To: Design
From: Engineering manager
Subject: Kick-off, steel-tracked undercarriage

Small contractors, growers and robotics labs keep asking us for a bare steel-tracked undercarriage. They add their own load bed, tool or experiment, so we sell the chassis from the catalogue and build it to order. Plan for 100 a year at a middle price: sound work, no luxury.

What buyers need:
- Carry 300 kg, with its centre within 200 mm of the deck's middle and no more than 200 mm above the deck.
- A flat, clear deck of at least 1,050 x 700 mm, no higher than 420 mm.
- Pass through a 950 mm gate. Overall length up to 1,400 mm.
- No more than 220 kg empty, so a small workshop hoist can lift it.
- Reach 0.9 m/s, climb a 20 degree slope fully loaded, and turn on the spot.
- Nominal ground pressure under 35 kPa fully loaded, since much of the work is on soft soil.
- At least 120 mm of ground clearance over the middle 300 mm of the belly.

It works outdoors on mud, gravel and rubble, and gets hosed down. Stones will get into the tracks and must not wreck them. Buyers work far from a dealer: they must be able to set the track tension and replace a damaged piece of track on site with hand tools.

The buyer supplies power and controls. Typical packs give either 48 V DC at 5 kW, or oil at 25 L/min in total and up to 160 bar. Leave access for their cables or hoses.

We have the usual general engineering shop: machining, fabrication, sheet work, assembly and painting. Outside, we can call on foundries, forges, moulders, heat treaters, platers, grinders and the normal stockists of bearings, drives and fasteners.

# The design

**What the ground and the load ask for**

I budget 160 kg for the chassis, so loaded it weighs 460 kg, or 4.5 kN. A 20 degree slope takes 1.54 kN. With a tenth of the weight on the tracks as rolling drag (0.42 kN), I need about 2.0 kN of pull. Turning on the spot scrubs both tracks sideways. With a friction of 1 and 561 mm of track on the ground, that takes 4.5 x 0.561 / 4 = 0.63 kN m. Tracks at 652 mm centres need 0.97 kN each for it, plus drag: about 1.2 kN a track. The turn, not the slope, sizes the drive.

For ground pressure I choose tracks 148 mm wide: 4.5 kN / (2 x 0.561 x 0.148 m²) = 27 kPa.

**Driving in a narrow belly**

The sprocket has eleven teeth, and the taut track's pitch is 56.3 mm, so the pitch radius is 99.9 mm. A torque of 140 N m then pulls 1.40 kN a track. At 100 rpm the track runs 11 x 56.3 mm a turn, or 1.03 m/s, which is about 1.5 kW a side.

Both supplies would do. An electric motor with a gearbox for that torque is typically around 300 mm long, and the drive plates stand only 414 mm apart, so two can't lie in line. An orbital hydraulic wheel motor of 100 cm³ a turn gives 140 N m at 100 bar with no further reducer, and reaches only 141 mm inboard. I take that. Two need about 22 L/min with leakage. At 140 bar they peak at 195 N m, or 1.95 kN of pull.

The motor's 32 mm shaft drives a keyed C45 hub. At peak, the key's flank sees 195 / 0.016 = 12.2 kN on 35 x 3 mm, or 116 MPa. The sprocket is 20 mm wear plate, laser cut, on six M8 bolts. Its flanks lean 20 degrees so that a loaded link swings clear.

**Keeping the track on the ground**

Four rigid wheel stations a side would be simplest, but a stone under a middle one lifts the chassis by its full height. Springing each station adds parts and lets a tall load sway. I keep the end wheels rigid, 140 mm across, and put the two middle pairs, 115 mm, on a rocker. Lifting one pair by 20 mm then raises the pivot by 10. The rocker swings 8 degrees each way, a 24 mm difference between its wheels, until its tie plate meets the track beam.

Road wheels and top rollers are ductile iron, sand cast with 2 degrees of draft and turned on tread and seats. They run in pairs outside the track's guide horns, on sealed bearings, 6203 in all but the end wheels. With the load 200 mm off the middle, towards a rear corner, that corner takes 56% of it on level ground. Its two wheels carry 2.94 x 0.56 / 2 + 0.3 = 1.12 kN each, as the chassis's own weight lies to the rear. Skidding sideways with a friction of 1, the horns can put the pair's whole 2.24 kN on one wheel. The harder of two 6203 bearings would then see 2.24 x 70 / 30 + 0.56 = 5.8 kN, over its 4.75 kN static. So the end wheels have 6303 bearings, with the same bore and 6.55 kN static, in larger hubs, 63 mm across. Their centres are 28 mm apart, and the harder one sees 2.24 x 70 / 28 + 0.56 = 6.2 kN. On a 20 degree slope that pair takes about 2.6 kN, even with the rear wheels further back, and a skid gives 2.6 x 70 / 28 + 0.7 = 7.2 kN. So the end wheels need larger bearings, or a wider spacing. The rocker relieves the end wheels on level ground, but I keep this as a weak spot for the turning test.

**Stones at the idler**

A plain tension screw is cheap, but a stone then stretches a closed steel loop. I put a die spring of 221 N/mm between the fork's stud and a fixed lug. Set 14 mm short of its free length, it pushes 3.09 kN. In reverse, rated pull loads the idler with at most 2 x 1.40 = 2.80 kN, so it holds. At peak torque it may give up to 3.7 mm, which I accept.

The spring gives 10 mm before its guide meets the lug. It is then pressed by 24 mm, 19% of its length, with 5.3 kN. I rate the idler for 7.2 kN, and the guide takes the rest. Each idler bearing then carries 3.6 kN of its 4.75.

The tensioner has 35 mm each way: back to fit a track, forward for wear. Two gussets tie the lug forward beside the spring, so the stop nut behind it is open to a spanner from the side.

**Links that can be changed in a field**

Each loop has 46 links. At 9,200 a year a wax die pays, so they are investment cast in 42CrMo4 and hardened to 40 HRC. A forging would need its eye faces and tooth window milled. The tooth enters on the hinge line, so no pin may cross there: each hinge has two short pins, held by 3 mm spring pins that punch out. The tightest run carries 7.2 / 2 + 1.95 = 5.6 kN. Each 8 mm pin takes half in double shear, 28 MPa. Bending governs: spread evenly over the eyes, that load gives about 450 MPa, against roughly 600 for the core's yield, so a pull test comes before release.

**A frame of sawn tube**

At 100 a year, folded shells would need more fitting than square tube, so the frame's long members are S235 tube, sawn and welded in a jig. The deck is 1,200 x 800 mm in 30 x 30 x 2 tube. If the whole 3 kN stood on the middle of one cross bar, it would see 3,000 x 434 / 4 / 1,865 mm³ = 175 MPa. Two 40 x 60 x 3 main beams carry the deck on four posts.

The hard place is behind. Each motor plate, 20 mm thick, is welded to two rear cross members, but the lower stops short of the end wheels, which would pass it by less than 1 mm. Only the upper reaches the track beam, and its 64 mm between the lower one's end and that beam carry the track's pull and the drive torque. It has a 5 mm wall where the other cross members have 3. I estimate 190 MPa there with 300 kg aboard, peak torque and 7.2 kN at the idler. Yield is 235, so this place gets strain gauges.

The same case puts about 7.2 + 1.95 = 9.2 kN on the sprocket. At the shaft's shoulder, 58 mm away, that is 9,200 x 58 / 3,217 mm³ = 166 MPa. The motor's supplier must confirm the side load.

**Putting it together**

Each track beam is welded first with its legs, roller post and bosses. The cross members join the two, then come posts, motor plates and deck. After painting, the loading props are bolted to the main beams. The rockers go up and their pivot sleeves slide in last, so the welded width needn't be exact. Inner wheels, spring, fork and motor follow. The track is pinned up round its sprocket, open at the front, and slid on from outside before the outer wheels. The idler goes in and the last links close the loop.

No hoses are fitted. The capped ports face up at z = 242 mm, under the open deck, and the buyer's hoses drop straight in.

**Check against the brief**

- Payload: deck bars are within yield by sum, but the end wheel bearings are too weak for a skid on a 20 degree slope and must be larger or wider apart. These, both rear cross members and the motor shaft make the whole load path to be tested.
- Deck: met, 1,200 x 800 mm at 380 mm, against 1,050 x 700 and at most 420.
- Width: met, 848 mm against 950, over the bogie axles, which stand 24 mm outside the deck each side.
- Length: met, 1,239 mm against 1,400, with the idlers fully forward.
- Mass: 160 kg is the budget, and a rough sum of the pieces comes nearer 186; to be weighed against 220 with the brakes on.
- Speed: met, 1.03 m/s against 0.9, at 100 rpm.
- Slope: missed with the load at its rear and upper limits. On 20 degrees its weight acts 200 + 580 x tan 20 = 411 mm behind the middle. The chassis's own weight, roughly 180 mm up and 75 mm behind the middle when level, acts some 140 mm behind. The whole acts at (300 x 411 + 186 x 140) / 486 = 307 mm, past the rear wheels at 261, and the machine rocks back. Those wheels must move back, on longer track beams, beyond the (300 x 411 + 160 x 140) / 460 = 317 mm of a 160 kg chassis, how far to be worked out round the sprocket and with the brakes' weight. The lower cross member and motor plates then bar the inner wheels from inboard, so these go up from below before their axles. With the load over the middle it stays down, and 2.80 kN of pull against 2.0, or 2.1 if the chassis weighs 186 kg, is to be tested.
- Turning: 1.40 kN a track against 1.2, or 1.3 if the chassis weighs 186 kg, and past 1.35 once the rear wheels are further back, or 1.45 with the load 200 mm to one side. That takes more than the rated 100 bar: 140 gives 1.95 kN, and the motor's supplier must say for how long; to be tested on grippy ground, with the end wheel bearings checked afterwards.
- Ground pressure: met, 27 kPa nominal, or 29 with a chassis of 186 kg, against 35.
- Clearance: met as drawn, 139 mm under the motors; to be checked again with their brakes, which must leave 120. Outside the middle strip it falls to 100 mm under the motor plates and 46 mm under the bogie wheels' hubs, which stand 4 mm beyond the tracks' edges.
- Stones: 10 mm of recoil. Beyond it the loop is solid again and nothing holds the idler to 7.2 kN, so the largest stone it can pass is to be worked out, then tested.
- Site repair: met. Tension needs spanners, a link needs a punch and hammer, and 28 mm of the forward travel lets a worn loop lose one link.
- Supply: about 22 L/min against 25, and 140 bar at peak against 160; flow to be measured.
- Mud and hosing: to be tested.
- Price: not costed.

One danger I don't accept. There is no parking brake, and the motors creep against closed valves, so the tracks must be chocked on a slope. Each motor needs a spring-applied brake, released by oil, that holds more than 4.77 x sin 20 x 99.9 x 0.69 = 112 N m, as a load 200 mm to one side puts 69% of the weight on one track; it may take some of the 132 mm between the motors. The model that follows has neither these brakes, nor the rear wheels further back, nor the stronger end wheel bearings, and all three hold up its release.

The deck overhangs the end wheels, and roughly 100 kg on the rear rail alone would tip the empty chassis. Wheels further back will help, but loading also needs two props under that rail. They are 30 mm square tube and travel bolted along the main beams, as the motors leave them no room to fold down. For loading, each is unbolted, stood upright and held by one M12 bolt at its beam's rear end, with its top under the rail and its foot 15 mm off level ground. With all 300 kg on the rail the two carry about 1.9 kN, which is 9 MPa even on one alone. On soft ground a board goes under each. The handbook tells the buyer to set them before loading and to stow them before driving. It also has loads put on from the rear only: the front rail has no props, and 186 x (300 + 75) / (585 - 300) = 245 kg on it alone would tip the chassis forward.

Weak spots I accept: the hinges run dry and will wear. The links' narrow eyes may hold some shrinkage, so the first castings get sectioned there.

design.py (build123d, millimetres) builds the pieces and their assembly, and ends with product, the parts list, where each made piece names the folder of its shop programs. Its other words: bodies: what moves as one, the first standing still; joins: how the copies of a body hold; joints: a tree, each at 0 in the pose drawn; stops: copies that meet at the end of a range; loops: pins that close a linkage; couples: gears, screws, belts and cables; rolls: how it runs on the floor; springs: their two ends; order: each copy with the way it comes from, and how far; show: about six seconds of the product at work; along: threaded on before the wire is fixed; carries: the load of its use; yearly: how many are made in a year; spec: the ratings, loads, sizes and flows of such a product; drives: what moves each axis; tools: tool points with their payload. Part 1 of 2:

FILE: design.py
"""Steel-tracked undercarriage with two hydraulic wheel motors. The idler end is the front (-y); the left side is +x."""

import math

from build123d import *


# Deck and frame
deck_width, deck_length, deck_top = 800, 1200, 380
deck_bays = 4
rail, rail_wall = 30, 2
beam_width, beam_height, beam_x = 40, 60, 217
cross, track_beam = 40, 50  # square tubes
tube_wall = 3
rear_cross_wall = 5  # this tube takes each track's pull and drive torque from the motor plate to the track beam
corner_per_wall = 1.5  # outer corner radius of the tubes
vent_d, vent_from_end = 4, 25  # vents of the tubes that welding closes
post_drain_d, post_drain_up = 6, 8  # lets water out of the open roller posts
prop_length, prop_hole, prop_holes = 335, 13, (15, 125, 305.5)  # holes from the foot: two to stow it, one to stand it up
front_cross_y, rear_cross_y = -333, 305
track_x = 326
track_beam_z, track_beam_front = 165, -360
plate_t, plate_x = 20, 207
plate_up, plate_down, plate_rear, plate_corner, plate_slope = 87, 86, 73, 20, 36
plate_gusset, plate_gusset_t, plate_gusset_drop = 50, 8, 4
bead_leg, bead_length = 6, 30

bay = (deck_length - rail) / deck_bays
rail_z = deck_top - rail / 2
beam_z = deck_top - rail - beam_height / 2
cross_z = track_beam_z + (track_beam + cross) / 2
post_foot = cross_z + cross / 2
post_length = beam_z - beam_height / 2 - post_foot
track_beam_rear = rear_cross_y + cross / 2
track_beam_top = track_beam_z + track_beam / 2
inner_width = deck_width - 2 * rail
side_rail_length = deck_length - 2 * rail
front_cross_length = 2 * track_x - cross
rear_cross_length = 2 * track_x + cross
lower_cross_length = 2 * beam_x + beam_width

# Track
link_pitch, links, track_width = 56, 46, 148
eye_r = 7.5
pad_gap, pad_face, pad_rim, pad_recess, link_fillet = 8.5, -1, 3.5, 3.5, 1
window_half, window_reach, bridge_drop = 12, 14, 1.5
bridge_top, bridge_r = 10, 4
inner_eye, wide_eye, outer_eye = (window_half, 26), (27, 54), (61, 71.5)
horn_x, horn_base, horn_tip, horn_tip_x, horn_height = (14, 35), 28, 11, (17, 27), 24
pocket_x, pocket_depth = (16, 35), 6
pin_d, pin_hole, pin_lead_in, pin_head_d, pin_head, pin_length = 8, 8.3, 0.75, 12, 2.5, 58
pin_groove_d, pin_groove = 5, 3.5  # deep enough to hold in a worn eye
lock_pin_d, lock_pin_length, lock_pin_wall, lock_pin_slit = 3, 12, 0.6, 0.4  # ISO 8752 3 x 12
lock_pin_x, lock_pin_off, lock_neck = 18, 4.2, -5  # in the inner eye's neck, beside the track pin
pin_groove_at = outer_eye[1] - lock_pin_x - pin_groove / 2
pin_play = pin_hole - pin_d
pitch = link_pitch + pin_play  # of a taut track, whose pins lie against their eyes
first_pin = {1: 559, -1: 563}  # where each track's first pin would lie if the track were unrolled on the floor
hinge_in, hinge_out = 71, 135  # inward the horns of two links meet, outward their pads
upper_links = 18  # from the first link over the top roller to the closing pin

# Running gear: y along the chassis, z above the floor
tread_z = 2 * eye_r
end_wheel_d, bogie_wheel_d, roller_d, idler_d = 140, 115, 112, 155
front_wheel_y, rear_wheel_y = -300, 261
pivot_y, pivot_z, bogie_reach = -20, 160, 88
roller_y, roller_z = 71, 229
idler_y, idler_z = -504.5, 201
sprocket_y, sprocket_z = 472, 186
end_wheel_z = tread_z + end_wheel_d / 2
bogie_wheel_z = tread_z + bogie_wheel_d / 2

# Wheels: sizes along the axle count from the middle of the track
rim_from, rim_to, roller_rim_to, rim_t = 36, 73, 66, 5
web_at, web_t = 46, 5
hub_d, end_hub_d = 52, 63
end_hub_to, bogie_hub_to, roller_hub_to = 74, 78, 72
rib_t, ribs, roller_ribs = 5, 6, 3
cast_draft, cast_fillet, rib_fillet = 2, 3, 2
idler_width, idler_rim_t, idler_web_t, idler_hub_d, idler_hub = 22, 8, 6, 72, 39
bearing_bore, bearing_od, bearing_width, inner_ring_d = 17, 40, 12, 24.4  # 6203-2RS
end_bearing_od, end_bearing_width, end_inner_ring_d, end_seat_d = 47, 14, 26.5, 46.98  # 6303-2RS, in the end wheels
seat_d, lip_d, roller_lip, seat_recess = 39.98, 33, 3, 1  # N7 for the outer rings
clip_groove_d, clip_groove, clip_t = 42.5, 1.85, 1.75  # DIN 472 40 x 1.75
spacer_d, spacer_bore, spacer, end_spacer = 24, 17.3, 12, 14
spacer_collar_d, spacer_nose, idler_spacer_nose = 32, 2, 16  # the collar keeps a spacer in line until the axle is in
boss_d, boss_hole, boss_nose = 30, 30.4, 3
wheel_seat, roller_seat = 41, 31  # where the first bearing starts: on a rocker; on a leg or post
wheel_thread, axle_thread, axle_short = 16, 12, 0.5  # road wheels; top rollers and idlers
AXLE_END = {12: (1.75, 9.4, 3.5, 6), 16: (2, 13, 4, 8)}  # pitch, the relief's diameter and width, hexagon socket
socket_play, socket_room = 0.05, 3  # a side; drilled beyond the hexagon for the broach's chips
end_axle_end, bogie_axle_end, roller_axle_end, idler_axle_end = 94, 98, 74, 81
leg_overhang = 24  # tube beyond an axle's centre
cap_d, cap_crown = 50, 5
cap_bore, cap_skirt, cap_t, cap_press = 38, 7, 2, 0.05
cap_pry, cap_pry_d = 2, 44
lead_in = 0.5
wheel_parting = web_at + web_t / 2
end_stack = roller_seat + 2 * end_bearing_width + end_spacer
bogie_stack = wheel_seat + 2 * bearing_width + spacer
roller_stack = roller_seat + 2 * bearing_width
leg_top = track_beam_z - track_beam / 2 - end_wheel_z
roller_post_foot = roller_z - track_beam_top

# Rocker
cheek_t, cheek_x, cheek_crown_r, cheek_eye_r, cheek_arch_r = 6, 28.5, 28, 23, 30
pivot_boss_half, bush_od, bush_bore, bush_length, bush_flange_d, bush_flange = 27, 20, 18, 17, 26, 1
bush_press, sleeve_d, sleeve_proud, m12_clear = 0.05, 17.92, 1, 12.5
rocker_swing, stop_length, stop_t = 8, 80, 10
swing = math.radians(rocker_swing)
cheek_out = cheek_x + cheek_t
stop_drop = (pivot_z - track_beam_z + track_beam / 2 + stop_length / 2 * math.sin(swing)) / math.cos(swing)

# Tensioner
guide_length, yoke_gap = 140, 40
back_off, take_up = 35, 35  # travel back to fit a track, and forward as it wears
shank, shank_length, slide_play, guide_flare = 30, 150, 0.4, 1.5
yoke_t, yoke_height = 15, 45
arm_t, arm_x, arm_height, arm_eye_r = 15, 45, 25, 19
arm_hole, fork_sleeve = 24.2, 25
stud_d, stud_pitch, stud_in, stud_drill, stud_drill_depth, stud_length = 12, 1.75, 18, 10.2, 28, 250  # class 8.8
lug_y, lug_t, lug_height, lug_corner, lug_hole = -86, 10, 41, 13, 13
lug_gusset_t, lug_gusset_length, lug_gusset_lap = 4, 60, 12  # the lap lies on the track beam's side
spring_d, spring_bore, spring_free, spring_rate = 40, 20, 127, 221  # ISO 10243, extra heavy; N/mm
spring_fitted, recoil = 113, 10  # as set, the spring holds the idler against the rated pull in reverse
idler_load = 7200  # N with a stone in the track; the spring guide's tip takes what the spring doesn't
spring_seat_d, spring_seat, spring_play, spring_lift = 38, 5, 0.5, 1
nipple_thread, nipple_in, nipple_flats, nipple_hex, nipple_neck, nipple_ball = 6, 4, 7, 3, 4.5, 6.5  # DIN 71412 A
slot = shank + slide_play
shank_z = track_beam_top + slot / 2
yoke_y = track_beam_front - yoke_gap
shank_end = yoke_y + shank_length
stud_z = track_beam_top + spring_lift + spring_d / 2
stud_lift = stud_z - shank_z
spring_y = lug_y - spring_fitted
lug_gusset_height = lug_gusset_lap + lug_height - lug_corner
idler_stack = idler_hub - seat_recess
idler_spacer = 2 * (idler_stack - bearing_width)
fork_half = arm_x + arm_t
idler_shank = idler_stack + fork_sleeve

# Sprocket and hub
teeth, sprocket_t = 11, 20
tooth_tip, tooth_tip_half, tooth_play, root_play, flank_lean = 8, 5, 1, 0.6, 20
pilot_d, pilot_play, hub_flange_d, hub_flange_t, drive_hub_d, drive_hub_end = 50, 0.05, 100, 14, 56, 12
sprocket_bolts, sprocket_bolt_circle, m8, m8_clear = 6, 78, 8, 9  # class 8.8 bolts at 25 N m, on bare faces
hub_cap_t, hub_cap_spigot, hub_cap_play = 8, 6, 0.3
key_w, key_h, key_length, key_depth, keyway_depth, key_play = 10, 8, 45, 5, 3.3, 0.04  # DIN 6885 A 10 x 8
pitch_r = pitch / 2 / math.sin(math.pi / teeth)
idler_pin_r = math.hypot(idler_d / 2 + bridge_top, pitch / 2)

# Orbital wheel motor, 2000 series mount: sizes along the shaft count from the flange's face
flange, flange_t, flange_r, flange_circle, flange_hole = 133, 14, 14, 147.6, 13.5
motor_pilot_d, motor_pilot, motor_pilot_play = 108, 12, 0.2
nose_d, nose_tip_d, nose_end, collar_d = 84, 76, 57, 118
shaft_d, shaft_shoulder, shaft_end, shaft_tap = 32, 61, 119, 24
case_width, case_height, case_r, case_d = 92, 80, 9, 94
tie_x, tie_y, tie_d, tie_head_d, tie_head, tie_tip = 37, 31, 10, 15, 9, -18
wear_z, ring_z, valve_plate_z, valve_case_z, valve_case_end = -34, -40, -56, -64, -110
end_boss_d, motor_end, lobe_end = 72, -141, -132
pad_z, pad_top, pad_length, pad_width, pad_angle, port_reach = -107, 56, 82, 40, 52, 24
port_d, port_depth, port_cap_d, port_cap_t = 22.2, 14, 30, 7  # 7/8-14 UNF
drain_z, drain_d, drain_out, check_z, check_y = -85, 13, 8, -100, -24
journal_d, taper_od, taper_mid, taper_width, taper_z = 35, 62, 48, 18, (-10, 28)  # 32007
seal_od, seal_width, seal_z, seal_lip, seal_press = 52, 7, 48, 0.8, 0.15
rollers, roller_circle_r, geroler_roller_d, eccentric = 7, 32, 16, 3
spline_d, spline_z, cardan_d, oil_gap = 24, 15, 16, 0.05
valve_d, valve_t, valve_port_d, valve_port_r, valve_spline_d = 62, 16, 5, 24, 14
cardan_z, star_step, valve_drive_z, valve_neck_d = -45, -50.5, (-53.5, -76), 9
star_z = (ring_z + valve_plate_z) / 2
tie_length = tie_tip - valve_case_end - 2, tie_tip - lobe_end - 2
hub_start = plate_x + shaft_shoulder - track_x
rated_torque, peak_torque, motor_rpm = 140, 195, 100  # N m at 100 and 140 bar

# Standard parts, M12 unless keyed by size. Nuts and heads: across flats, height; washers: bore, outside, thickness
NUT, nylon_collar = {12: (18, 10.8), 16: (24, 14.8)}, {12: 3.6, 16: 4.8}
HEAD = {8: (13, 5.3), 12: (18, 7.5)}
WASHER = (13, 24, 2.5)
SPRING_WASHER, spring_split = {8: (8.1, 14.8, 2), 12: (12.2, 21.1, 2.5)}, 0.8  # DIN 127 B
motor_bolt, pivot_bolt, sprocket_bolt, end_bolt = 60, 90, 35, 40

BOTTOM = (Align.CENTER, Align.CENTER, Align.MIN)
TOP = (Align.CENTER, Align.CENTER, Align.MAX)
SIDES = {1: "left", -1: "right"}
slope = math.tan(math.radians(cast_draft))


# ---------------------------------------------------------------- sketches


def tube_section(plane, width, height, wall):
    with BuildSketch(plane) as section:
        RectangleRounded(width, height, corner_per_wall * wall)
        RectangleRounded(width - 2 * wall, height - 2 * wall, (corner_per_wall - 1) * wall, mode=Mode.SUBTRACT)
    return section.sketch


def half_section(points):
    """A half section about Z from (radius, z) corners; a third number rounds that corner."""
    with BuildSketch(Plane.XZ) as section:
        with BuildLine():
            Polyline([p[:2] for p in points], close=True)
        make_face()
        for r, z, radius in (p for p in points if len(p) == 3):
            fillet(section.vertices().sort_by_distance((r, z, 0))[0], radius)
    return section.sketch


def ring_section(bore, outside, z0, z1, edge=lead_in):
    a, b = bore / 2, outside / 2
    return half_section([(a + edge, z0), (b - edge, z0), (b, z0 + edge), (b, z1 - edge), (b - edge, z1), (a + edge, z1), (a, z1 - edge), (a, z0 + edge)] if edge else [(a, z0), (b, z0), (b, z1), (a, z1)])


def vent_hole(plane):
    with BuildSketch(plane) as hole:
        Circle(vent_d / 2)
    return hole.sketch


def polar(radius, degrees):
    return radius * math.cos(math.radians(degrees)), radius * math.sin(math.radians(degrees))


# ---------------------------------------------------------------- frame


def make_deck_end_rail():
    with BuildPart() as part:
        extrude(tube_section(Plane.YZ, rail, rail, rail_wall), deck_width / 2, both=True)
    return part.part


def vented_tube(size, wall, length):
    """A square tube along X with a vent in its underside."""
    with BuildPart() as part:
        extrude(tube_section(Plane.YZ, size, size, wall), length / 2, both=True)
        extrude(vent_hole(Plane.XY.shift_origin((length / 2 - vent_from_end, 0, 0))), -size, mode=Mode.SUBTRACT)
    return part.part


def make_deck_side_rail():
    return vented_tube(rail, rail_wall, side_rail_length)


def make_deck_cross_bar():
    return vented_tube(rail, rail_wall, inner_width)


def make_post():
    return vented_tube(cross, tube_wall, post_length)


def make_front_cross_member():
    return vented_tube(cross, tube_wall, front_cross_length)


def make_rear_cross_member():
    with BuildPart() as part:
        extrude(tube_section(Plane.YZ, cross, cross, rear_cross_wall), rear_cross_length / 2, both=True)
    return part.part


def make_lower_cross_member():
    with BuildPart() as part:
        extrude(tube_section(Plane.YZ, cross, cross, tube_wall), lower_cross_length / 2, both=True)
    return part.part


def make_main_beam():
    with BuildPart() as part:
        extrude(tube_section(Plane.ZX, beam_height, beam_width, tube_wall), deck_length / 2, both=True)
        with BuildSketch(Plane.YZ), Locations(*[(deck_length / 2 - y, 0) for y in prop_holes[:2]]):
            Circle(prop_hole / 2)
        extrude(amount=beam_width, both=True, mode=Mode.SUBTRACT)
    return part.part


def make_prop():
    """Along Y, with its foot at y = 0. Stood up for loading, it hangs from the beam's rear hole with its top under the end rail."""
    with BuildPart() as part:
        extrude(tube_section(Plane.ZX.offset(-prop_length), rail, rail, rail_wall), prop_length)
        with BuildSketch(Plane.YZ), Locations(*[(-y, 0) for y in prop_holes]):
            Circle(prop_hole / 2)
        extrude(amount=rail, both=True, mode=Mode.SUBTRACT)
    return part.part


def make_tension_guide():
    """A bar with a milled slot, flared at both ends."""
    with BuildPart() as part:
        Box(cross, guide_length, cross, align=BOTTOM)
        with Locations((0, 0, slot / 2)):
            Box(slot, guide_length, slot, mode=Mode.SUBTRACT)
        chamfer(part.edges().filter_by(Axis.Z).filter_by_position(Axis.X, -slot / 2 - 1, slot / 2 + 1), guide_flare)
        with Locations(Plane((cross / 2, 0, slot / 2), z_dir=(1, 0, 0))):
            Hole(nipple_thread / 2, cross / 2)
    return part.part


def make_weld_bead():
    """A fillet weld along X, in the corner between the faces y = 0 and z = 0."""
    with BuildPart() as part:
        with BuildSketch(Plane.YZ):
            with BuildLine():
                Polyline((0, bead_leg), (0, 0), (bead_leg, 0))
                RadiusArc((bead_leg, 0), (0, bead_leg), -2 * bead_leg)
            make_face()
        extrude(amount=bead_length / 2, both=True)
        with BuildSketch():
            SlotOverall(bead_length - 1, 2 * bead_leg + 2)
        extrude(amount=bead_leg, mode=Mode.INTERSECT)
    return part.part


def make_track_beam():
    with BuildPart() as part:
        extrude(tube_section(Plane.ZX.offset(track_beam_front), track_beam, track_beam, tube_wall), track_beam_rear - track_beam_front)
        with BuildSketch(Plane.YZ), Locations((pivot_y, pivot_z - track_beam_z)):
            Circle(boss_hole / 2)
        extrude(amount=track_beam, both=True, mode=Mode.SUBTRACT)
    return part.part


def axle_post(reach):
    """An upright tube with a cross hole for a boss at the origin; its welded end is at z = reach."""
    with BuildPart() as part:
        extrude(tube_section(Plane.XY.offset(-leg_overhang), track_beam, track_beam, tube_wall), leg_overhang + reach)
        with BuildSketch(Plane.YZ):
            Circle(boss_hole / 2)
        extrude(amount=track_beam, both=True, mode=Mode.SUBTRACT)
    return part.part


def make_wheel_leg():
    return axle_post(leg_top)


def make_roller_post():
    with BuildPart() as part:
        add(axle_post(roller_post_foot))
        with BuildSketch(Plane.XZ), Locations((0, roller_post_foot - post_drain_up)):
            Circle(post_drain_d / 2)
        extrude(amount=track_beam, mode=Mode.SUBTRACT)
    return part.part


def boss_profile(half, outside=boss_d, nose_length=boss_nose):
    """Its noses bear on the bearings' inner rings only."""
    bore, nose, body, step = spacer_bore / 2, spacer_d / 2, outside / 2, half - nose_length
    end = [(body, step - lead_in), (body - lead_in, step), (nose, step), (nose, half - lead_in), (nose - lead_in, half), (bore + lead_in, half), (bore, half - lead_in)]
    return end + [(r, -z) for r, z in reversed(end)]


def make_axle_boss():
    with BuildPart() as part:
        revolve(half_section(boss_profile(wheel_seat)), Axis.Z)
    return part.part


def make_roller_boss():
    with BuildPart() as part:
        revolve(half_section(boss_profile(roller_seat)), Axis.Z)
    return part.part


def make_pivot_boss():
    with BuildPart() as part:
        revolve(ring_section(bush_od, boss_d, -pivot_boss_half, pivot_boss_half), Axis.Z)
    return part.part


def make_motor_plate():
    """X runs to the rear and Y up, from the motor's axis."""
    front, foot = track_beam_rear - sprocket_y, cross_z - 1.5 * cross - sprocket_z
    with BuildPart() as part:
        with BuildSketch():
            Polygon((front, foot), (-plate_rear, -plate_down), (plate_rear, -plate_down), (plate_rear, plate_up - plate_corner), (plate_rear - plate_corner, plate_up), (front + plate_slope, plate_up), (front, plate_up - plate_slope), align=None)
        extrude(amount=plate_t)
        with Locations((0, 0, plate_t)):
            CounterSinkHole((motor_pilot_d + motor_pilot_play) / 2, (motor_pilot_d + motor_pilot_play) / 2 + lead_in, counter_sink_angle=90)
            with PolarLocations(flange_circle / 2, 4, 45):
                Hole(flange_hole / 2)
    return part.part


def gusset(length, height, thickness):
    """A triangle with blunt tips; its square corner is cut away to clear the weld."""
    with BuildPart() as part:
        with BuildSketch():
            Polygon((thickness, 0), (length, 0), (length, thickness), (thickness, height), (0, height), (0, thickness), align=None)
        extrude(amount=thickness)
    return part.part


def make_plate_gusset():
    return gusset(plate_gusset, plate_gusset, plate_gusset_t)


def make_lug_gusset():
    """Ties the lug's edge forward to the beam's side, beside the spring, so that a spanner has room on the stop nut behind."""
    return gusset(lug_gusset_length, lug_gusset_height, lug_gusset_t)


def make_tension_lug():
    """Its corners are cut away below the path of the track's horns."""
    with BuildPart() as part:
        with BuildSketch() as outline:
            Rectangle(track_beam, lug_height, align=(Align.CENTER, Align.MIN))
            chamfer(outline.vertices().group_by(Axis.Y)[-1], lug_corner)
            with Locations((0, stud_z - track_beam_top)):
                Circle(lug_hole / 2, mode=Mode.SUBTRACT)
        extrude(amount=lug_t)
    return part.part


# ---------------------------------------------------------------- rocker and fork


def rocker_cheek(pivot_hole):
    drop = pivot_z - bogie_wheel_z
    lean = math.degrees(math.atan2(drop, bogie_reach))
    upper = 90 - lean - math.degrees(math.asin((cheek_crown_r - cheek_eye_r) / math.hypot(drop, bogie_reach)))
    eye = Vector(bogie_reach, -drop)
    heel = eye + Vector(polar(cheek_eye_r, -120))
    with BuildPart() as part:
        with BuildSketch() as outline:
            with BuildLine():
                crown = CenterArc((0, 0), cheek_crown_r, upper, 90 - upper)
                toe = CenterArc(eye, cheek_eye_r, -120, 120 + upper)
                Line(crown @ 0, toe @ 1)
                Line(heel, (0, heel.Y + heel.X * math.tan(math.radians(30))))
                mirror(about=Plane.YZ)
            make_face()
            fillet(outline.vertices().filter_by_position(Axis.X, -1, 1).sort_by(Axis.Y)[0], cheek_arch_r)
            Circle(pivot_hole / 2, mode=Mode.SUBTRACT)
            with Locations((bogie_reach, -drop), (-bogie_reach, -drop)):
                Circle(boss_hole / 2, mode=Mode.SUBTRACT)
        extrude(amount=cheek_t)
    return part.part


def make_rocker_cheek():
    return rocker_cheek(m12_clear)


def make_sleeve_cheek():
    """The pivot sleeve slides through it, so that the bolt draws nothing across the rocker's end play."""
    return rocker_cheek(bush_bore)


def make_rocker_stop():
    """Ties the cheeks under the beam, which its edges meet at the ends of the swing."""
    with BuildPart() as part:
        Box(2 * cheek_x, stop_length, stop_t, align=TOP)
    return part.part


def make_pivot_sleeve():
    with BuildPart() as part:
        revolve(ring_section(m12_clear, sleeve_d, -cheek_x, cheek_out + sleeve_proud), Axis.Z)
    return part.part


def make_fork_shank():
    """Along Z; the stud screws into the end at z = 0."""
    with BuildPart() as part:
        with BuildSketch():
            Rectangle(shank, shank)
        extrude(amount=-shank_length)
        with Locations((0, stud_lift, 0)):
            CounterSinkHole(stud_d / 2, stud_d / 2 + lead_in, stud_in + 4, 90)
            Hole(stud_drill / 2, stud_drill_depth)
    return part.part


def make_fork_yoke():
    with BuildPart() as part:
        Box(2 * fork_half, yoke_t, yoke_height)
    return part.part


def make_fork_arm():
    """X runs from the axle to the yoke."""
    with BuildPart() as part:
        with BuildSketch() as outline:
            Rectangle(yoke_y - yoke_t - idler_y, arm_height, align=(Align.MIN, Align.CENTER))
            Circle(arm_eye_r)
            fillet(outline.vertices().filter_by_position(Axis.X, 1, arm_eye_r), arm_t)
            Circle(arm_hole / 2, mode=Mode.SUBTRACT)
        extrude(amount=arm_t)
    return part.part


def make_fork_sleeve():
    """It goes through its arm after the idler is in, and slides there, so that the fork's width needn't be exact."""
    with BuildPart() as part:
        revolve(ring_section(spacer_bore, spacer_d, 0, fork_sleeve), Axis.Z)
    return part.part


def make_fork_boss():
    """The same sleeve, welded into the other arm: the idler is clamped against it."""
    return make_fork_sleeve()


def make_spring_guide():
    """The spring sits on its flange; its tip meets the lug before the spring is overloaded."""
    r, stem, hole, tip = spring_seat_d / 2, (spring_bore - spring_play) / 2, m12_clear / 2, recoil - spring_fitted
    with BuildPart() as part:
        revolve(half_section([(hole, spring_seat), (r - 1, spring_seat), (r, spring_seat - 1), (r, 0), (stem, 0), (stem, tip + lead_in), (stem - lead_in, tip), (hole, tip)]), Axis.Z)
    return part.part


# ---------------------------------------------------------------- wheels


def seat_profile(start, stack, hub_from, hub_to, seat=seat_d, width=bearing_width):
    """The bore of a hub: a bearing is pressed in from each side, against the shoulder in the middle."""
    r, a, b = seat / 2, start + width, stack - width
    return [(0, hub_from), (r + lead_in, hub_from), (r, hub_from + lead_in), (r, a), (lip_d / 2, a), (lip_d / 2, b), (r, b), (r, hub_to - lead_in), (r + lead_in, hub_to), (0, hub_to)]


def roller_seat_profile():
    """The bore of a top roller: a lip, the seat of both bearings, the circlip's groove and a lead-in."""
    r, groove, start, stack, end = seat_d / 2, clip_groove_d / 2, roller_seat, roller_stack, roller_hub_to
    return [(0, start - roller_lip), (lip_d / 2, start - roller_lip), (lip_d / 2, start), (r, start), (r, stack), (groove, stack), (groove, stack + clip_groove), (r, stack + clip_groove), (r, end - lead_in), (r + lead_in, end), (0, end)]


def wheel_casting(d, hub, hub_from, hub_to, rim_end, rib_count, rib_at_hub, rib_at_rim, stock=0):
    """Rim, web, hub and ribs, drafted from the web; stock is added on the faces that are turned."""
    r, a, b = d / 2 + stock, web_at, web_at + web_t
    z0, z1, h0, h1 = rim_from - stock, rim_end + stock, hub_from - stock, hub_to + stock
    inside = lambda z: d / 2 - rim_t - (rim_end - z if z > a else z - rim_from) * slope
    outside = lambda z: hub / 2 + (hub_to - z if z > a else z - hub_from) * slope
    tread = [(r, z0), (r + (z1 - wheel_parting) * slope, wheel_parting), (r, z1)] if stock else [(r - 1, z0), (r, z0 + 1), (r, z1 - 1), (r - 1, z1)]
    with BuildPart() as part:
        revolve(half_section([(0, h0), (outside(h0), h0), (outside(a), a, cast_fillet), (inside(a), a, cast_fillet), (inside(z0), z0), *tread, (inside(z1), z1), (inside(b), b, cast_fillet), (outside(b), b, cast_fillet), (outside(h1), h1), (0, h1)]), Axis.Z)
        with BuildPart(mode=Mode.PRIVATE) as rib:
            with BuildSketch(Plane.XZ):
                Polygon((hub / 2 - 4, b - 1), (d / 2 - rim_t + 1, b - 1), (d / 2 - rim_t + 1, rib_at_rim), (hub / 2 - 4, rib_at_hub), align=None)
            extrude(amount=rib_t, both=True)
            with BuildSketch(Plane.YZ):
                Polygon((-rib_t / 2 - (rib_at_hub - b + 1) * slope, b - 1), (rib_t / 2 + (rib_at_hub - b + 1) * slope, b - 1), (rib_t / 2, rib_at_hub), (-rib_t / 2, rib_at_hub), align=None)
            extrude(amount=d, mode=Mode.INTERSECT)
        with PolarLocations(0, rib_count, 90):
            add(rib.part)
        flanks = [face for face in part.faces().filter_by(GeomType.PLANE) if 0.01 < abs(face.normal_at().Z) < 0.1]
        fillet([edge for face in flanks for edge in face.edges() if edge.geom_type != GeomType.LINE or edge.center().Z < b + 1], rib_fillet)
    return part.part


END_WHEEL = (end_wheel_d, end_hub_d, roller_seat - seat_recess, end_hub_to, rim_to, ribs, 66, 57)
BOGIE_WHEEL = (bogie_wheel_d, hub_d, rim_from, bogie_hub_to, rim_to, ribs, 73, 69)
TOP_ROLLER = (roller_d, hub_d, roller_seat - roller_lip, roller_hub_to, roller_rim_to, roller_ribs, 65, 63)


def make_end_wheel():
    with BuildPart() as part:
        add(wheel_casting(*END_WHEEL))
        revolve(half_section(seat_profile(roller_seat, end_stack, *END_WHEEL[2:4], end_seat_d, end_bearing_width)), Axis.Z, mode=Mode.SUBTRACT)
    return part.part


def make_bogie_wheel():
    with BuildPart() as part:
        add(wheel_casting(*BOGIE_WHEEL))
        revolve(half_section(seat_profile(wheel_seat, bogie_stack, *BOGIE_WHEEL[2:4])), Axis.Z, mode=Mode.SUBTRACT)
    return part.part


def make_top_roller():
    with BuildPart() as part:
        add(wheel_casting(*TOP_ROLLER))
        revolve(half_section(roller_seat_profile()), Axis.Z, mode=Mode.SUBTRACT)
    return part.part


def idler_casting(stock=0):
    r, w, h, web = idler_d / 2 + stock, idler_width / 2 + stock, idler_hub + stock, idler_web_t / 2
    inside = idler_d / 2 - idler_rim_t
    tread = [(r, w), (r + w * slope, 0)] if stock else [(r - 2, w), (r, w - 2), (r, 0)]
    half = [(0, h), (idler_hub_d / 2 - stock * slope, h), (idler_hub_d / 2 + (idler_hub - web) * slope, web, 2 * cast_fillet), (inside - (idler_width / 2 - web) * slope, web, cast_fillet), (inside + stock * slope, w), *tread]
    with BuildPart() as part:
        revolve(half_section(half + [(p[0], -p[1], *p[2:]) for p in reversed(half[:-1])]), Axis.Z)
    return part.part


def make_idler():
    with BuildPart() as part:
        add(idler_casting())
        revolve(half_section(seat_profile(-idler_stack, idler_stack, -idler_hub, idler_hub)), Axis.Z, mode=Mode.SUBTRACT)
    return part.part


def wheel_axle(stack, end, size):
    """The shank ends just short of the stack, so that the nuts clamp the inner rings: M12 at 40 N m, M16 at 60.
    A key in the socket at either end holds it while a nut is turned."""
    r, thread, shoulder = bearing_bore / 2, size / 2, stack - axle_short
    _, relief_d, relief, socket = AXLE_END[size]
    half = [(r, shoulder - lead_in), (r - lead_in, shoulder), (relief_d / 2, shoulder), (relief_d / 2, shoulder + relief), (thread, shoulder + relief), (thread, end - 1), (thread - 1, end), (socket / 2, end), (socket / 2, end - socket - socket_room), (0, end - socket - socket_room)]
    with BuildPart() as part:
        revolve(half_section(half + [(x, -z) for x, z in reversed(half)]), Axis.Z)
        for way in (1, -1):
            with BuildSketch(Plane.XY.offset(way * end)):
                RegularPolygon(socket / 2 + socket_play, 6, major_radius=False)
            extrude(amount=-way * socket, mode=Mode.SUBTRACT)
    return part.part


END_AXLE, BOGIE_AXLE = (end_stack, end_axle_end, wheel_thread), (bogie_stack, bogie_axle_end, wheel_thread)
ROLLER_AXLE, IDLER_AXLE = (roller_stack, roller_axle_end, axle_thread), (idler_shank, idler_axle_end, axle_thread)


def make_end_axle():
    return wheel_axle(*END_AXLE)


def make_bogie_axle():
    return wheel_axle(*BOGIE_AXLE)


def make_roller_axle():
    return wheel_axle(*ROLLER_AXLE)


def make_idler_axle():
    return wheel_axle(*IDLER_AXLE)


def bearing_spacer(length, nose):
    """As long as its hub's shoulder, or up to 0.05 longer, so that the nuts never press through the balls."""
    with BuildPart() as part:
        revolve(half_section(boss_profile(length / 2, spacer_collar_d, nose)), Axis.Z)
    return part.part


def make_spacer():
    return bearing_spacer(spacer, spacer_nose)


def make_end_spacer():
    return bearing_spacer(end_spacer, spacer_nose)


def make_idler_spacer():
    return bearing_spacer(idler_spacer, idler_spacer_nose)


def make_roller_cap():
    """Its thin skirt springs into the hub; a screwdriver goes into the step under the flange to lever it out."""
    skirt = (seat_d + cap_press) / 2
    with BuildPart() as part:
        revolve(half_section([(0, cap_crown), (cap_d / 2 - 2, cap_crown), (cap_d / 2, cap_crown - 2), (cap_d / 2, cap_pry), (cap_pry_d / 2, cap_pry), (cap_pry_d / 2, 0), (skirt, 0), (skirt, lead_in - cap_skirt), (skirt - lead_in, -cap_skirt), (cap_bore / 2, -cap_skirt), (cap_bore / 2, cap_crown - cap_t), (0, cap_crown - cap_t)]), Axis.Z)
    return part.part


# ---------------------------------------------------------------- sprocket


def make_sprocket():
    """Each tooth stands on a hinge line; each gap takes the bridge of one link. The flanks lean from the root,
    so that a loaded link swings in and out clear of them, and a worn track rides a little higher."""
    half = 180 / teeth
    apothem = pitch_r * math.cos(math.radians(half))
    root_r, lean = bridge_r + root_play, Vector(polar(1, flank_lean))
    centre = Vector(apothem - bridge_top + bridge_r, link_pitch / 2 - window_reach + tooth_play - root_r)
    floor, heel = centre - Vector(root_r, 0), centre + Vector(polar(root_r, 90 + flank_lean))
    shoulder = heel + lean * ((apothem - heel.X) / lean.X)
    tip = Vector(pitch_r + tooth_tip, -tooth_tip_half).rotate(Axis.Z, half)
    with BuildPart() as part:
        with BuildSketch() as outline:
            with BuildLine():
                for k in range(teeth):
                    at = lambda point, way: Vector(point.X, way * point.Y).rotate(Axis.Z, (2 * k - 1) * half)
                    Line(at(floor, -1), at(floor, 1))
                    for way in (-1, 1):
                        RadiusArc(at(floor, way), at(heel, way), way * root_r)
                        Line(at(heel, way), at(shoulder, way))
                        TangentArc(at(shoulder, way), at(tip, way), tangent=at(lean, way))
                    Line(at(tip, 1), at(tip, -1).rotate(Axis.Z, 2 * half))
            make_face()
        extrude(amount=sprocket_t)
        with Locations(Plane.XY.offset(sprocket_t), Plane.XY.rotated((180, 0, 0))):
            CounterSinkHole(pilot_d / 2, pilot_d / 2 + 1, counter_sink_angle=90)
        with Locations((0, 0, sprocket_t)), PolarLocations(sprocket_bolt_circle / 2, sprocket_bolts, 30):
            Hole(m8_clear / 2)
    return part.part


def hub_profile():
    face, back, pilot, bore = -sprocket_t / 2, -sprocket_t / 2 - hub_flange_t, (pilot_d - pilot_play) / 2, shaft_d / 2
    return [(bore + lead_in, hub_start), (drive_hub_d / 2 - 1, hub_start), (drive_hub_d / 2, hub_start + 1), (drive_hub_d / 2, back), (hub_flange_d / 2 - 1, back), (hub_flange_d / 2, back + 1), (hub_flange_d / 2, face - 1), (hub_flange_d / 2 - 1, face), (pilot, face), (pilot, drive_hub_end - 1), (pilot - 1, drive_hub_end), (bore + lead_in, drive_hub_end), (bore, drive_hub_end - lead_in), (bore, hub_start + lead_in)]


def make_sprocket_hub():
    with BuildPart() as part:
        revolve(half_section(hub_profile()), Axis.Z)
        with BuildSketch():
            Rectangle(shaft_d / 2 + keyway_depth, key_w + key_play, align=(Align.MIN, Align.CENTER))
            with PolarLocations(sprocket_bolt_circle / 2, sprocket_bolts, 30):
                Circle(m8 / 2)
        extrude(amount=hub_start, both=True, mode=Mode.SUBTRACT)
    return part.part


def make_hub_cap():
    r, spigot, hole = pilot_d / 2 - 1, (shaft_d - hub_cap_play) / 2, m8_clear / 2
    with BuildPart() as part:
        revolve(half_section([(hole, hub_cap_t), (r - 2, hub_cap_t), (r, hub_cap_t - 2), (r, 0), (spigot, 0), (spigot, lead_in - hub_cap_spigot), (spigot - lead_in, -hub_cap_spigot), (hole, -hub_cap_spigot)]), Axis.Z)
    return part.part


# ---------------------------------------------------------------- track


def link_patch(z, x, length, radius):
    """A rounded rectangle on one side of a link, midway between its pins."""
    with BuildSketch(Plane.XY.offset(z)) as patch, Locations((sum(x) / 2, link_pitch / 2)):
        RectangleRounded(x[1] - x[0], length, radius)
    return patch.sketch


def link_hollows():
    """The recesses and pockets in the ground face of a link."""
    length = link_pitch - 2 * (pad_gap + pad_rim)
    with BuildPart() as part:
        for x, depth in (((pocket_x[0], track_width / 2 - pad_rim), pad_recess), (pocket_x, pocket_depth)):
            extrude(link_patch(pad_face, x, length, 2), depth)
            fillet(part.edges().group_by(Axis.Z)[-1], link_fillet)
        with Locations((0, link_pitch / 2, pad_face)):
            Box(2 * window_half, link_pitch - 2 * window_reach, bridge_drop, align=BOTTOM)
        mirror(about=Plane.YZ)
    return part.part


def link_casting():
    """X runs across the track, Y from the wide eyes to the narrow ones, Z towards the wheels."""
    with BuildPart() as part:
        with BuildSketch(Plane.XY.offset(pad_face)):
            with Locations(((window_half + track_width / 2) / 2, link_pitch / 2)):
                Rectangle(track_width / 2 - window_half, link_pitch - 2 * pad_gap)
        extrude(amount=eye_r - pad_face)
        with BuildSketch(Plane.YZ) as bridge:
            with Locations((link_pitch / 2, pad_face)):
                Rectangle(link_pitch - 2 * window_reach, bridge_top - pad_face, align=(Align.CENTER, Align.MIN))
            fillet(bridge.vertices().group_by(Axis.Y)[-1], bridge_r)
        extrude(amount=window_half)
        for (x0, x1), y, way, neck in ((wide_eye, 0, 1, pad_face), (inner_eye, link_pitch, -1, lock_neck), (outer_eye, link_pitch, -1, pad_face)):
            with BuildSketch(Plane.YZ.offset(x0)):
                with Locations((y, 0)):
                    Circle(eye_r)
                with Locations((y + way * pad_gap / 2, neck)):
                    Rectangle(pad_gap, eye_r - neck, align=(Align.CENTER, Align.MIN))
            extrude(amount=x1 - x0)
        loft([link_patch(eye_r, horn_x, horn_base, 3), link_patch(eye_r + horn_height, horn_tip_x, horn_tip, 3)])
        fillet([edge for face in part.faces().filter_by(Plane.XY) for wire in face.inner_wires() for edge in wire.edges()], link_fillet)
        mirror(about=Plane.YZ)
        add(link_hollows(), mode=Mode.SUBTRACT)
    return part.part


def make_track_link():
    with BuildPart() as part:
        add(link_casting())
        with BuildSketch(Plane.YZ):
            with Locations((0, 0), (link_pitch, 0)):
                Circle(pin_hole / 2)
        extrude(amount=track_width, both=True, mode=Mode.SUBTRACT)
        with Locations(*[Plane((way * outer_eye[1], link_pitch, 0), z_dir=(way, 0, 0)) for way in (1, -1)]):
            CounterSinkHole(pin_hole / 2, pin_hole / 2 + pin_lead_in, 1, 90)
        with Locations(*[(way * lock_pin_x, link_pitch - lock_pin_off, eye_r) for way in (1, -1)]):
            Hole(lock_pin_d / 2)
    return part.part


def pin_profile():
    r, head = pin_d / 2, pin_head_d / 2
    return [(0, -pin_length), (r - 0.8, -pin_length), (r, 1.4 - pin_length), (r, 0, lead_in), (head, 0), (head, pin_head - lead_in), (head - lead_in, pin_head), (0, pin_head)]


def make_track_pin():
    """It floats in its three eyes. A spring pin, buried in the inner eye, lies in its groove, and is punched out to break the track."""
    with BuildPart() as part:
        revolve(half_section(pin_profile()), Axis.Z)
        revolve(ring_section(pin_groove_d, pin_head_d, -pin_groove_at - pin_groove, -pin_groove_at, 0), Axis.Z, mode=Mode.SUBTRACT)
    return part.part


# ---------------------------------------------------------------- hydraulic motor (bought); Z along the shaft, Y up


def case_section(z):
    with BuildSketch(Plane.XY.offset(z)) as section:
        Circle(case_d / 2)
        Rectangle(case_width, case_d, mode=Mode.INTERSECT)
        RectangleRounded(case_width, case_height, case_r)
        with GridLocations(2 * tie_x, 2 * tie_y, 2, 2):
            Circle(tie_d / 2, mode=Mode.SUBTRACT)
    return section.sketch


def make_motor_housing():
    front, rear = taper_z[1], taper_z[0]
    with BuildPart() as part:
        extrude(case_section(wear_z), tie_tip - wear_z)
        with BuildSketch():
            RectangleRounded(flange, flange, flange_r)
            with PolarLocations(flange_circle / 2, 4, 45):
                Circle(flange_hole / 2, mode=Mode.SUBTRACT)
        extrude(amount=-flange_t)
        revolve(half_section([(0, tie_tip), (collar_d / 2 - 3, tie_tip), (collar_d / 2, -flange_t), (motor_pilot_d / 2, -flange_t), (motor_pilot_d / 2, motor_pilot - 1), (motor_pilot_d / 2 - 1, motor_pilot), (nose_d / 2, motor_pilot, 3), (nose_tip_d / 2, nose_end, 3), (0, nose_end)]), Axis.Z)
        revolve(half_section([(0, wear_z), (taper_od / 2, wear_z), (taper_od / 2, rear + taper_width), (seal_od / 2 + 2, rear + taper_width), (seal_od / 2 + 2, front), (taper_od / 2, front), (taper_od / 2, front + taper_width), (seal_od / 2, front + taper_width), (seal_od / 2, nose_end), (0, nose_end)]), Axis.Z, mode=Mode.SUBTRACT)
    return part.part


def make_motor_shaft():
    back, pocket = taper_z[0], spline_z + spline_d / 2 + 1
    with BuildPart() as part:
        revolve(half_section([(0, pocket), (spline_d / 2, pocket), (spline_d / 2, back - 10), (journal_d / 2 + 4, back - 10), (journal_d / 2 + 4, back), (journal_d / 2, back), (journal_d / 2, shaft_shoulder), (shaft_d / 2, shaft_shoulder), (shaft_d / 2, shaft_end - 1), (shaft_d / 2 - 1, shaft_end), (m8 / 2, shaft_end), (m8 / 2, shaft_end - shaft_tap), (0, shaft_end - shaft_tap)]), Axis.Z)
        extrude(key_outline(), key_h, mode=Mode.SUBTRACT)
    return part.part


def key_outline():
    with BuildSketch(Plane.YZ.offset(shaft_d / 2 - key_depth)) as outline, Locations((0, (shaft_shoulder + shaft_end) / 2)):
        SlotOverall(key_length, key_w, rotation=90)
    return outline.sketch


def make_motor_key():
    with BuildPart() as part:
        extrude(key_outline(), key_h)
    return part.part


def make_motor_bearing_cone():
    with BuildPart() as part:
        revolve(half_section([(journal_d / 2, 0), (taper_mid / 2 + 4, 0), (taper_mid / 2, taper_width), (journal_d / 2, taper_width)]), Axis.Z)
    return part.part


def make_motor_bearing_cup():
    with BuildPart() as part:
        revolve(half_section([(taper_mid / 2 + 4 + oil_gap, 0), (taper_od / 2, 0), (taper_od / 2, taper_width), (taper_mid / 2 + oil_gap, taper_width)]), Axis.Z)
    return part.part


def make_motor_seal():
    """A radial lip seal, drawn as free: its lip and its rim are squeezed when fitted."""
    a, b = journal_d / 2, seal_od / 2 + seal_press
    with BuildPart() as part:
        revolve(half_section([(a, 0), (a + 2, 0), (a + 2, seal_width - 2), (b - 2, seal_width - 2), (b - 2, 0), (b, 0), (b, seal_width), (a + 1, seal_width), (a - seal_lip, 2), (a - seal_lip, 1)]), Axis.Z)
    return part.part


def make_motor_wear_plate():
    with BuildPart() as part:
        extrude(case_section(ring_z), wear_z - ring_z)
        Hole(spline_d / 2 + eccentric)
    return part.part


def make_motor_ring():
    with BuildPart() as part:
        extrude(case_section(valve_plate_z), ring_z - valve_plate_z)
        with BuildSketch(Plane.XY.offset(valve_plate_z)):
            Circle(roller_circle_r - 1)
            with PolarLocations(roller_circle_r, rollers):
                Circle(geroler_roller_d / 2)
        extrude(amount=ring_z - valve_plate_z, mode=Mode.SUBTRACT)
    return part.part


def make_motor_roller():
    with BuildPart() as part:
        Cylinder(geroler_roller_d / 2, ring_z - valve_plate_z)
    return part.part


def make_motor_star():
    """Six lobes: the path of a roller's centre, less the roller's radius."""
    points = []
    for k in range(12 * (rollers - 1)):
        t = 30 * k / (rollers - 1)
        centre = Vector(polar(roller_circle_r, t)) - Vector(polar(eccentric, rollers * t))
        normal = Vector(polar(roller_circle_r, t)) - Vector(polar(rollers * eccentric, rollers * t))
        points.append(centre - normal.normalized() * (geroler_roller_d / 2 + 2 * oil_gap))
    with BuildPart() as part:
        with BuildSketch():
            with BuildLine():
                Spline(points, periodic=True)
            make_face()
            Circle(valve_spline_d / 2, mode=Mode.SUBTRACT)
        extrude(amount=(ring_z - valve_plate_z) / 2 - oil_gap, both=True)
        with Locations((0, 0, star_step - star_z)):
            Cylinder(spline_d / 2, ring_z - valve_plate_z, align=BOTTOM, mode=Mode.SUBTRACT)
    return part.part


def dog_bone(length, head_d, neck_d, head):
    """A shaft along Z with a crowned spline, drawn plain, at z = 0 and at z = length."""
    with BuildPart() as part:
        with Locations((0, 0, 0), (0, 0, length)):
            Sphere(head_d / 2 - oil_gap)
        with Locations((0, 0, -head)):
            Cylinder(head_d, length + 2 * head, align=BOTTOM, mode=Mode.INTERSECT)
        Cylinder(neck_d / 2, length, align=BOTTOM)
    return part.part


def make_motor_cardan():
    return dog_bone(math.hypot(spline_z - cardan_z, eccentric), spline_d, cardan_d, 4.5)


def make_motor_valve_drive():
    return dog_bone(math.hypot(valve_drive_z[0] - valve_drive_z[1], eccentric), valve_spline_d, valve_neck_d, 2)


def make_motor_valve_plate():
    with BuildPart() as part:
        extrude(case_section(valve_case_z), valve_plate_z - valve_case_z)
        with BuildSketch(Plane.XY.offset(valve_case_z)):
            Circle(valve_spline_d / 2 + eccentric)
            with PolarLocations(valve_port_r, rollers, 180 / rollers):
                Circle(valve_port_d / 2)
        extrude(amount=valve_plate_z - valve_case_z, mode=Mode.SUBTRACT)
    return part.part


def make_motor_disc_valve():
    with BuildPart() as part:
        with BuildSketch(Plane.XY.offset(valve_case_z - oil_gap)):
            Circle(valve_d / 2 - oil_gap)
            with PolarLocations(valve_port_r, 2 * (rollers - 1)):
                Circle(valve_port_d / 2, mode=Mode.SUBTRACT)
        extrude(amount=2 * oil_gap - valve_t)
        with Locations((0, 0, valve_case_z)):
            Hole(valve_spline_d / 2, valve_t - 1)
    return part.part


port_places = [(x, pad_z - z) for z, x in (polar(way * port_reach, pad_angle) for way in (1, -1))]  # x, z
tie_places = [(x, y, lobe_end if y > 0 else valve_case_end) for x in (-tie_x, tie_x) for y in (-tie_y, tie_y)]

def make_motor_valve_housing():
    side = Plane.YZ.offset(-case_width / 2)
    with BuildPart() as part:
        extrude(case_section(valve_case_end), valve_case_z - valve_case_end)
        revolve(half_section([(0, valve_case_end), (end_boss_d / 2 + 2, valve_case_end), (end_boss_d / 2, motor_end, 2), (0, motor_end)]), Axis.Z)
        with BuildSketch(Plane.XY.offset(valve_case_end)), Locations((0, tie_y)):
            SlotOverall(case_width, 2 * case_r)
        extrude(amount=lobe_end - valve_case_end)
        with BuildSketch(Plane.XZ.offset(-pad_top)), Locations((0, pad_z)):
            RectangleRounded(pad_width, pad_length, 3, rotation=pad_angle)
        extrude(amount=pad_top - tie_y + 6)
        with BuildSketch(side), Locations((0, (valve_case_z + valve_case_end) / 2 - 6)):
            RectangleRounded(2 * drain_d, valve_case_z - valve_case_end + 8, 5)
        extrude(amount=drain_out, both=True)
        with BuildSketch(side), Locations((check_y, check_z)):
            Circle(drain_d / 2)
        extrude(amount=-2)
        with BuildSketch(Plane.XY.offset(motor_end)):
            RectangleRounded(44, 26, 2)  # rating plate
        extrude(amount=-0.6)
        with Locations(*[(x, y, valve_case_z) for x, y, _ in tie_places]):
            Cylinder(tie_d / 2, valve_case_z - motor_end, align=TOP, mode=Mode.SUBTRACT)
        with Locations(*tie_places):
            Cylinder(tie_head_d / 2 + 0.5, 2 * tie_head, align=TOP, mode=Mode.SUBTRACT)
        revolve(half_section([(0, valve_case_z), (valve_d / 2, valve_case_z), (valve_d / 2, valve_case_z - valve_t), (valve_port_r + 3, valve_case_z - valve_t), (valve_port_r + 3, port_places[1][1] - 6), (valve_port_r - 3, port_places[1][1] - 6), (valve_port_r - 3, valve_case_z - valve_t), (valve_spline_d, valve_case_z - valve_t), (valve_spline_d, motor_end + 10), (0, motor_end + 10)]), Axis.Z, mode=Mode.SUBTRACT)
        for x, z in port_places:
            mouth = Plane((x, pad_top, z), z_dir=(0, -1, 0))
            with Locations(mouth):
                Cylinder(port_d / 2, port_depth, align=BOTTOM, mode=Mode.SUBTRACT)
            with Locations(Plane((x, pad_top - port_depth + 3, z), z_dir=(-x, port_depth - 3 - pad_top, 0))):
                Cylinder(5, 24 if z > pad_z else 40, align=BOTTOM, mode=Mode.SUBTRACT)
        with BuildSketch(side.offset(-drain_out)), Locations((0, drain_z)):
            Circle(drain_d / 2)
        extrude(amount=drain_out + 2, mode=Mode.SUBTRACT)
    return part.part


def tie_bolt(length):
    with BuildPart() as part:
        Cylinder(tie_d / 2, length, align=BOTTOM)
        with BuildSketch():
            RegularPolygon(tie_head_d / 2, 12)
        extrude(amount=-tie_head)
    return part.part


def make_motor_short_tie_bolt():
    return tie_bolt(tie_length[0])


def make_motor_long_tie_bolt():
    return tie_bolt(tie_length[1])


def make_motor_port_cap():
    with BuildPart() as part:
        revolve(half_section([(0, -port_depth + 4), (port_d / 2, -port_depth + 4), (port_d / 2, 0), (port_cap_d / 2, 0), (port_cap_d / 2, port_cap_t, 1.5), (port_cap_d / 2 - 3, port_cap_t), (port_cap_d / 2 - 4, port_cap_t - 1), (0, port_cap_t - 1)]), Axis.Z)
    return part.part


def make_motor_drain_plug():
    with BuildPart() as part:
        Cylinder(drain_d / 2, drain_out, align=TOP)
        Cylinder(drain_d / 2 + 3, 4, align=BOTTOM)
        with BuildSketch(Plane.XY.offset(4)):
            RegularPolygon(3, 6, major_radius=False)
        extrude(amount=-5, mode=Mode.SUBTRACT)
    return part.part


# ---------------------------------------------------------------- standard parts


def hexagon(flats, height, bore=0):
    corner = flats / math.sqrt(3)
    edge = (corner - flats / 2) * 0.8
    with BuildPart() as part:
        with BuildSketch():
            RegularPolygon(corner, 6)
        extrude(amount=height)
        revolve(half_section([(bore / 2, 0), (flats / 2, 0), (corner + 0.1, edge), (corner + 0.1, height - edge), (flats / 2, height), (bore / 2, height)]), Axis.Z, mode=Mode.INTERSECT)
    return part.part


def hex_bolt(d, length):
    with BuildPart() as part:
        add(hexagon(*HEAD[d]))
        Cylinder(d / 2, length, align=TOP)
        chamfer(part.edges().sort_by(Axis.Z)[0], 0.6)
    return part.part


def spring_washer(d):
    """Pressed flat, as it sits under its head or nut."""
    bore, outside, thickness = SPRING_WASHER[d]
    with BuildPart() as part:
        with BuildSketch():
            Circle(outside / 2)
            Circle(bore / 2, mode=Mode.SUBTRACT)
            Rectangle(outside, spring_split, align=(Align.MIN, Align.CENTER), mode=Mode.SUBTRACT)
        extrude(amount=thickness)
    return part.part


def make_motor_bolt():
    return hex_bolt(12, motor_bolt)


def make_pivot_bolt():
    return hex_bolt(12, pivot_bolt)


def make_sprocket_bolt():
    return hex_bolt(8, sprocket_bolt)


def make_end_bolt():
    return hex_bolt(8, end_bolt)


def make_sprocket_washer():
    return spring_washer(8)


def make_motor_washer():
    return spring_washer(12)


def make_washer():
    with BuildPart() as part:
        revolve(ring_section(*WASHER[:2], 0, WASHER[2], 0), Axis.Z)
    return part.part


def make_plain_nut():
    return hexagon(*NUT[12], 12)


def nylon_nut(d):
    (flats, height), collar = NUT[d], nylon_collar[d]
    with BuildPart() as part:
        add(hexagon(flats, height, d))
        revolve(half_section([(d / 2, height), (0.47 * flats, height), (0.47 * flats, height + 2 * collar / 3), (0.4 * flats, height + collar), (d / 2, height + collar)]), Axis.Z)
    return part.part


def make_lock_nut():
    return nylon_nut(axle_thread)


def make_wheel_nut():
    return nylon_nut(wheel_thread)


def make_recoil_spring():
    with BuildPart() as part:
        revolve(ring_section(spring_bore, spring_d, 0, spring_fitted, 0), Axis.Z)
    return part.part


def make_grease_nipple():
    with BuildPart() as part:
        add(hexagon(nipple_flats, nipple_hex))
        Cylinder(nipple_thread / 2, nipple_in, align=TOP)
        Cylinder(nipple_neck / 2, nipple_hex + nipple_neck, align=BOTTOM)
        with Locations((0, 0, nipple_hex + nipple_neck)):
            Sphere(nipple_ball / 2)
    return part.part


def make_tension_stud():
    with BuildPart() as part:
        Cylinder(stud_d / 2, stud_length, align=TOP)
        chamfer(part.edges().sort_by(Axis.Z)[0], 0.6)
    return part.part


def bearing_inner(ring_d, width):
    with BuildPart() as part:
        revolve(ring_section(bearing_bore, ring_d, 0, width, 0), Axis.Z)
    return part.part


def make_bearing_inner():
    return bearing_inner(inner_ring_d, bearing_width)


def make_end_bearing_inner():
    return bearing_inner(end_inner_ring_d, end_bearing_width)


def bearing_outer(ring_d, outside, width):
    a, b, c = ring_d / 2 + 0.05, outside / 2 - 3.5, outside / 2
    with BuildPart() as part:
        revolve(half_section([(a, 0.3), (b, 0.3), (b, 0), (c, 0), (c, width), (b, width), (b, width - 0.3), (a, width - 0.3)]), Axis.Z)
    return part.part


def make_bearing_outer():
    return bearing_outer(inner_ring_d, bearing_od, bearing_width)


def make_end_bearing_outer():
    return bearing_outer(end_inner_ring_d, end_bearing_od, end_bearing_width)


def make_circlip():
    with BuildPart() as part:
        with BuildSketch():
            Circle(clip_groove_d / 2)
            with Locations((0, 0.8)):
                Circle(clip_groove_d / 2 - 3.1, mode=Mode.SUBTRACT)
            with Locations((-5.5, 17.2), (5.5, 17.2)):
                Circle(3)
                Circle(1.25, mode=Mode.SUBTRACT)
            Rectangle(6, clip_groove_d, align=(Align.CENTER, Align.MIN), mode=Mode.SUBTRACT)
        extrude(amount=clip_t)
    return part.part


def make_lock_pin():
    """A slotted spring pin, closed up as it sits in its hole."""
    with BuildPart() as part:
        with BuildSketch():
            Circle(lock_pin_d / 2)
            Circle(lock_pin_d / 2 - lock_pin_wall, mode=Mode.SUBTRACT)
            Rectangle(lock_pin_d, lock_pin_slit, align=(Align.MIN, Align.CENTER), mode=Mode.SUBTRACT)
        extrude(amount=-lock_pin_length)
    return part.part


def make_pivot_bush():
    r = (bush_od + bush_press) / 2
    with BuildPart() as part:
        revolve(half_section([(bush_bore / 2, bush_flange), (bush_flange_d / 2, bush_flange), (bush_flange_d / 2, 0), (r, 0), (r, bush_flange - bush_length), (bush_bore / 2, bush_flange - bush_length)]), Axis.Z)
    return part.part


# ---------------------------------------------------------------- the lie of a track


def track_path(circles):
    """The line of the pins round circles (y, z, radius), as a function of the length along it, and its whole length."""
    pairs = list(zip(circles, circles[1:] + circles[:1]))
    leave = [math.atan2(b[1] - a[1], b[0] - a[0]) + math.asin((a[2] - b[2]) / math.dist(a[:2], b[:2])) for a, b in pairs]
    legs = [(a, leave[k], a[2] * ((leave[k] - leave[k - 1]) % math.tau), math.sqrt(math.dist(a[:2], b[:2]) ** 2 - (a[2] - b[2]) ** 2)) for k, (a, b) in enumerate(pairs)]
    whole = sum(arc + line for _, _, arc, line in legs)

    def point(length):
        length %= whole
        for (y, z, radius), heading, arc, line in legs:
            if length <= arc + line:
                break
            length -= arc + line
        if length < arc:
            heading -= (arc - length) / radius
        beyond = max(length - arc, 0)
        return y + radius * math.sin(heading) + beyond * math.cos(heading), z - radius * math.cos(heading) + beyond * math.sin(heading)

    return point, whole


def ramp(wheel_y, way, beyond, circle):
    """The link under an end wheel lies flat. From its outer pin the track rises to the circle, with a knee if the next link meets the wheel."""
    foot = (wheel_y + way * beyond, eye_r, 0)
    straight = math.atan2(circle[1] - eye_r, abs(circle[0] - foot[0])) - math.asin(circle[2] / math.dist(circle[:2], foot[:2]))
    touching = 2 * math.atan2(beyond, end_wheel_z - eye_r)
    return [foot] + [(foot[0] + way * pitch * math.cos(touching), eye_r + pitch * math.sin(touching), 0)] * (touching < straight)


def hanging(y, z, sag):
    """A point of the track once the upper run sags so far between idler and top roller, and likewise behind the roller."""
    spans = [(y - a) * (b - y) for a, b in ((idler_y + pitch / 2, roller_y), (roller_y, sprocket_y)) if a < y < b and z > roller_z]
    return y, z - 4 * sag * sum(spans) / (roller_y - idler_y) ** 2


def track_lie(side, run=0, droop=0):
    """(y, z) of all pins once the track has run so far, with room for the bogie to droop, and how far the idler gives.
    The track is taut round its wheels, and what is over hangs in the upper run."""
    sprocket = (sprocket_y, sprocket_z, pitch_r)
    behind, beyond = divmod(first_pin[side] + run - rear_wheel_y, pitch)
    bogie = [(pivot_y + way * bogie_reach, bogie_wheel_z - droop, bogie_wheel_z - eye_r) for way in (-1, 1) if droop]
    spare, lift = 0, 0
    for _ in range(16):
        sag, give = math.sqrt(max(spare, 0) * (roller_y - idler_y) / 4), max(-spare, 0) / 2
        idler = (idler_y + give, idler_z, idler_pin_r)
        front = ramp(front_wheel_y, -1, (front_wheel_y - rear_wheel_y - beyond) % pitch, idler)
        point, whole = track_path([*ramp(rear_wheel_y, 1, beyond, sprocket), sprocket, (roller_y, roller_z + lift, roller_d / 2 + eye_r), idler, *front[::-1], *bogie])
        length, places = 0, [point(0)]
        for _ in range(links):
            for _ in range(6):
                length += pitch - math.dist(hanging(*point(length), sag), places[-1])
            places.append(hanging(*point(length), sag))
        spare += length - whole
        (y0, z0), (y1, z1) = next((a, b) for a, b in zip(places, places[1:]) if b[0] < roller_y <= a[0])
        lift += roller_d / 2 + eye_r - ((y0 - y1) * (z0 - roller_z) - (z0 - z1) * (y0 - roller_y)) / pitch
    return places[int(behind):-1] + places[:int(behind)], give


def headings(pins):
    return [math.degrees(math.atan2(b[1] - a[1], b[0] - a[0])) for a, b in zip(pins, pins[1:] + pins[:1])]


def first_tooth(pins):
    """Degrees above the rear at which a track's first pin stands on its sprocket."""
    return math.degrees(math.atan2(pins[0][1] - sprocket_z, pins[0][0] - sprocket_y))


def across(x, y, z, way):
    """A place whose Z points across the chassis, to the left (1) or the right (-1), with Y up."""
    return Plane((x, y, z), x_dir=(0, way, 0), z_dir=(way, 0, 0)).location


def rearward(x, y, z, way=1):
    """A place whose Z points to the rear (1) or the front (-1), with Y up."""
    return Plane((x, y, z), x_dir=(-way, 0, 0), z_dir=(0, way, 0)).location


def along(distance):
    return Pos(0, 0, distance)


TURNED = Rot(0, 180, 0)
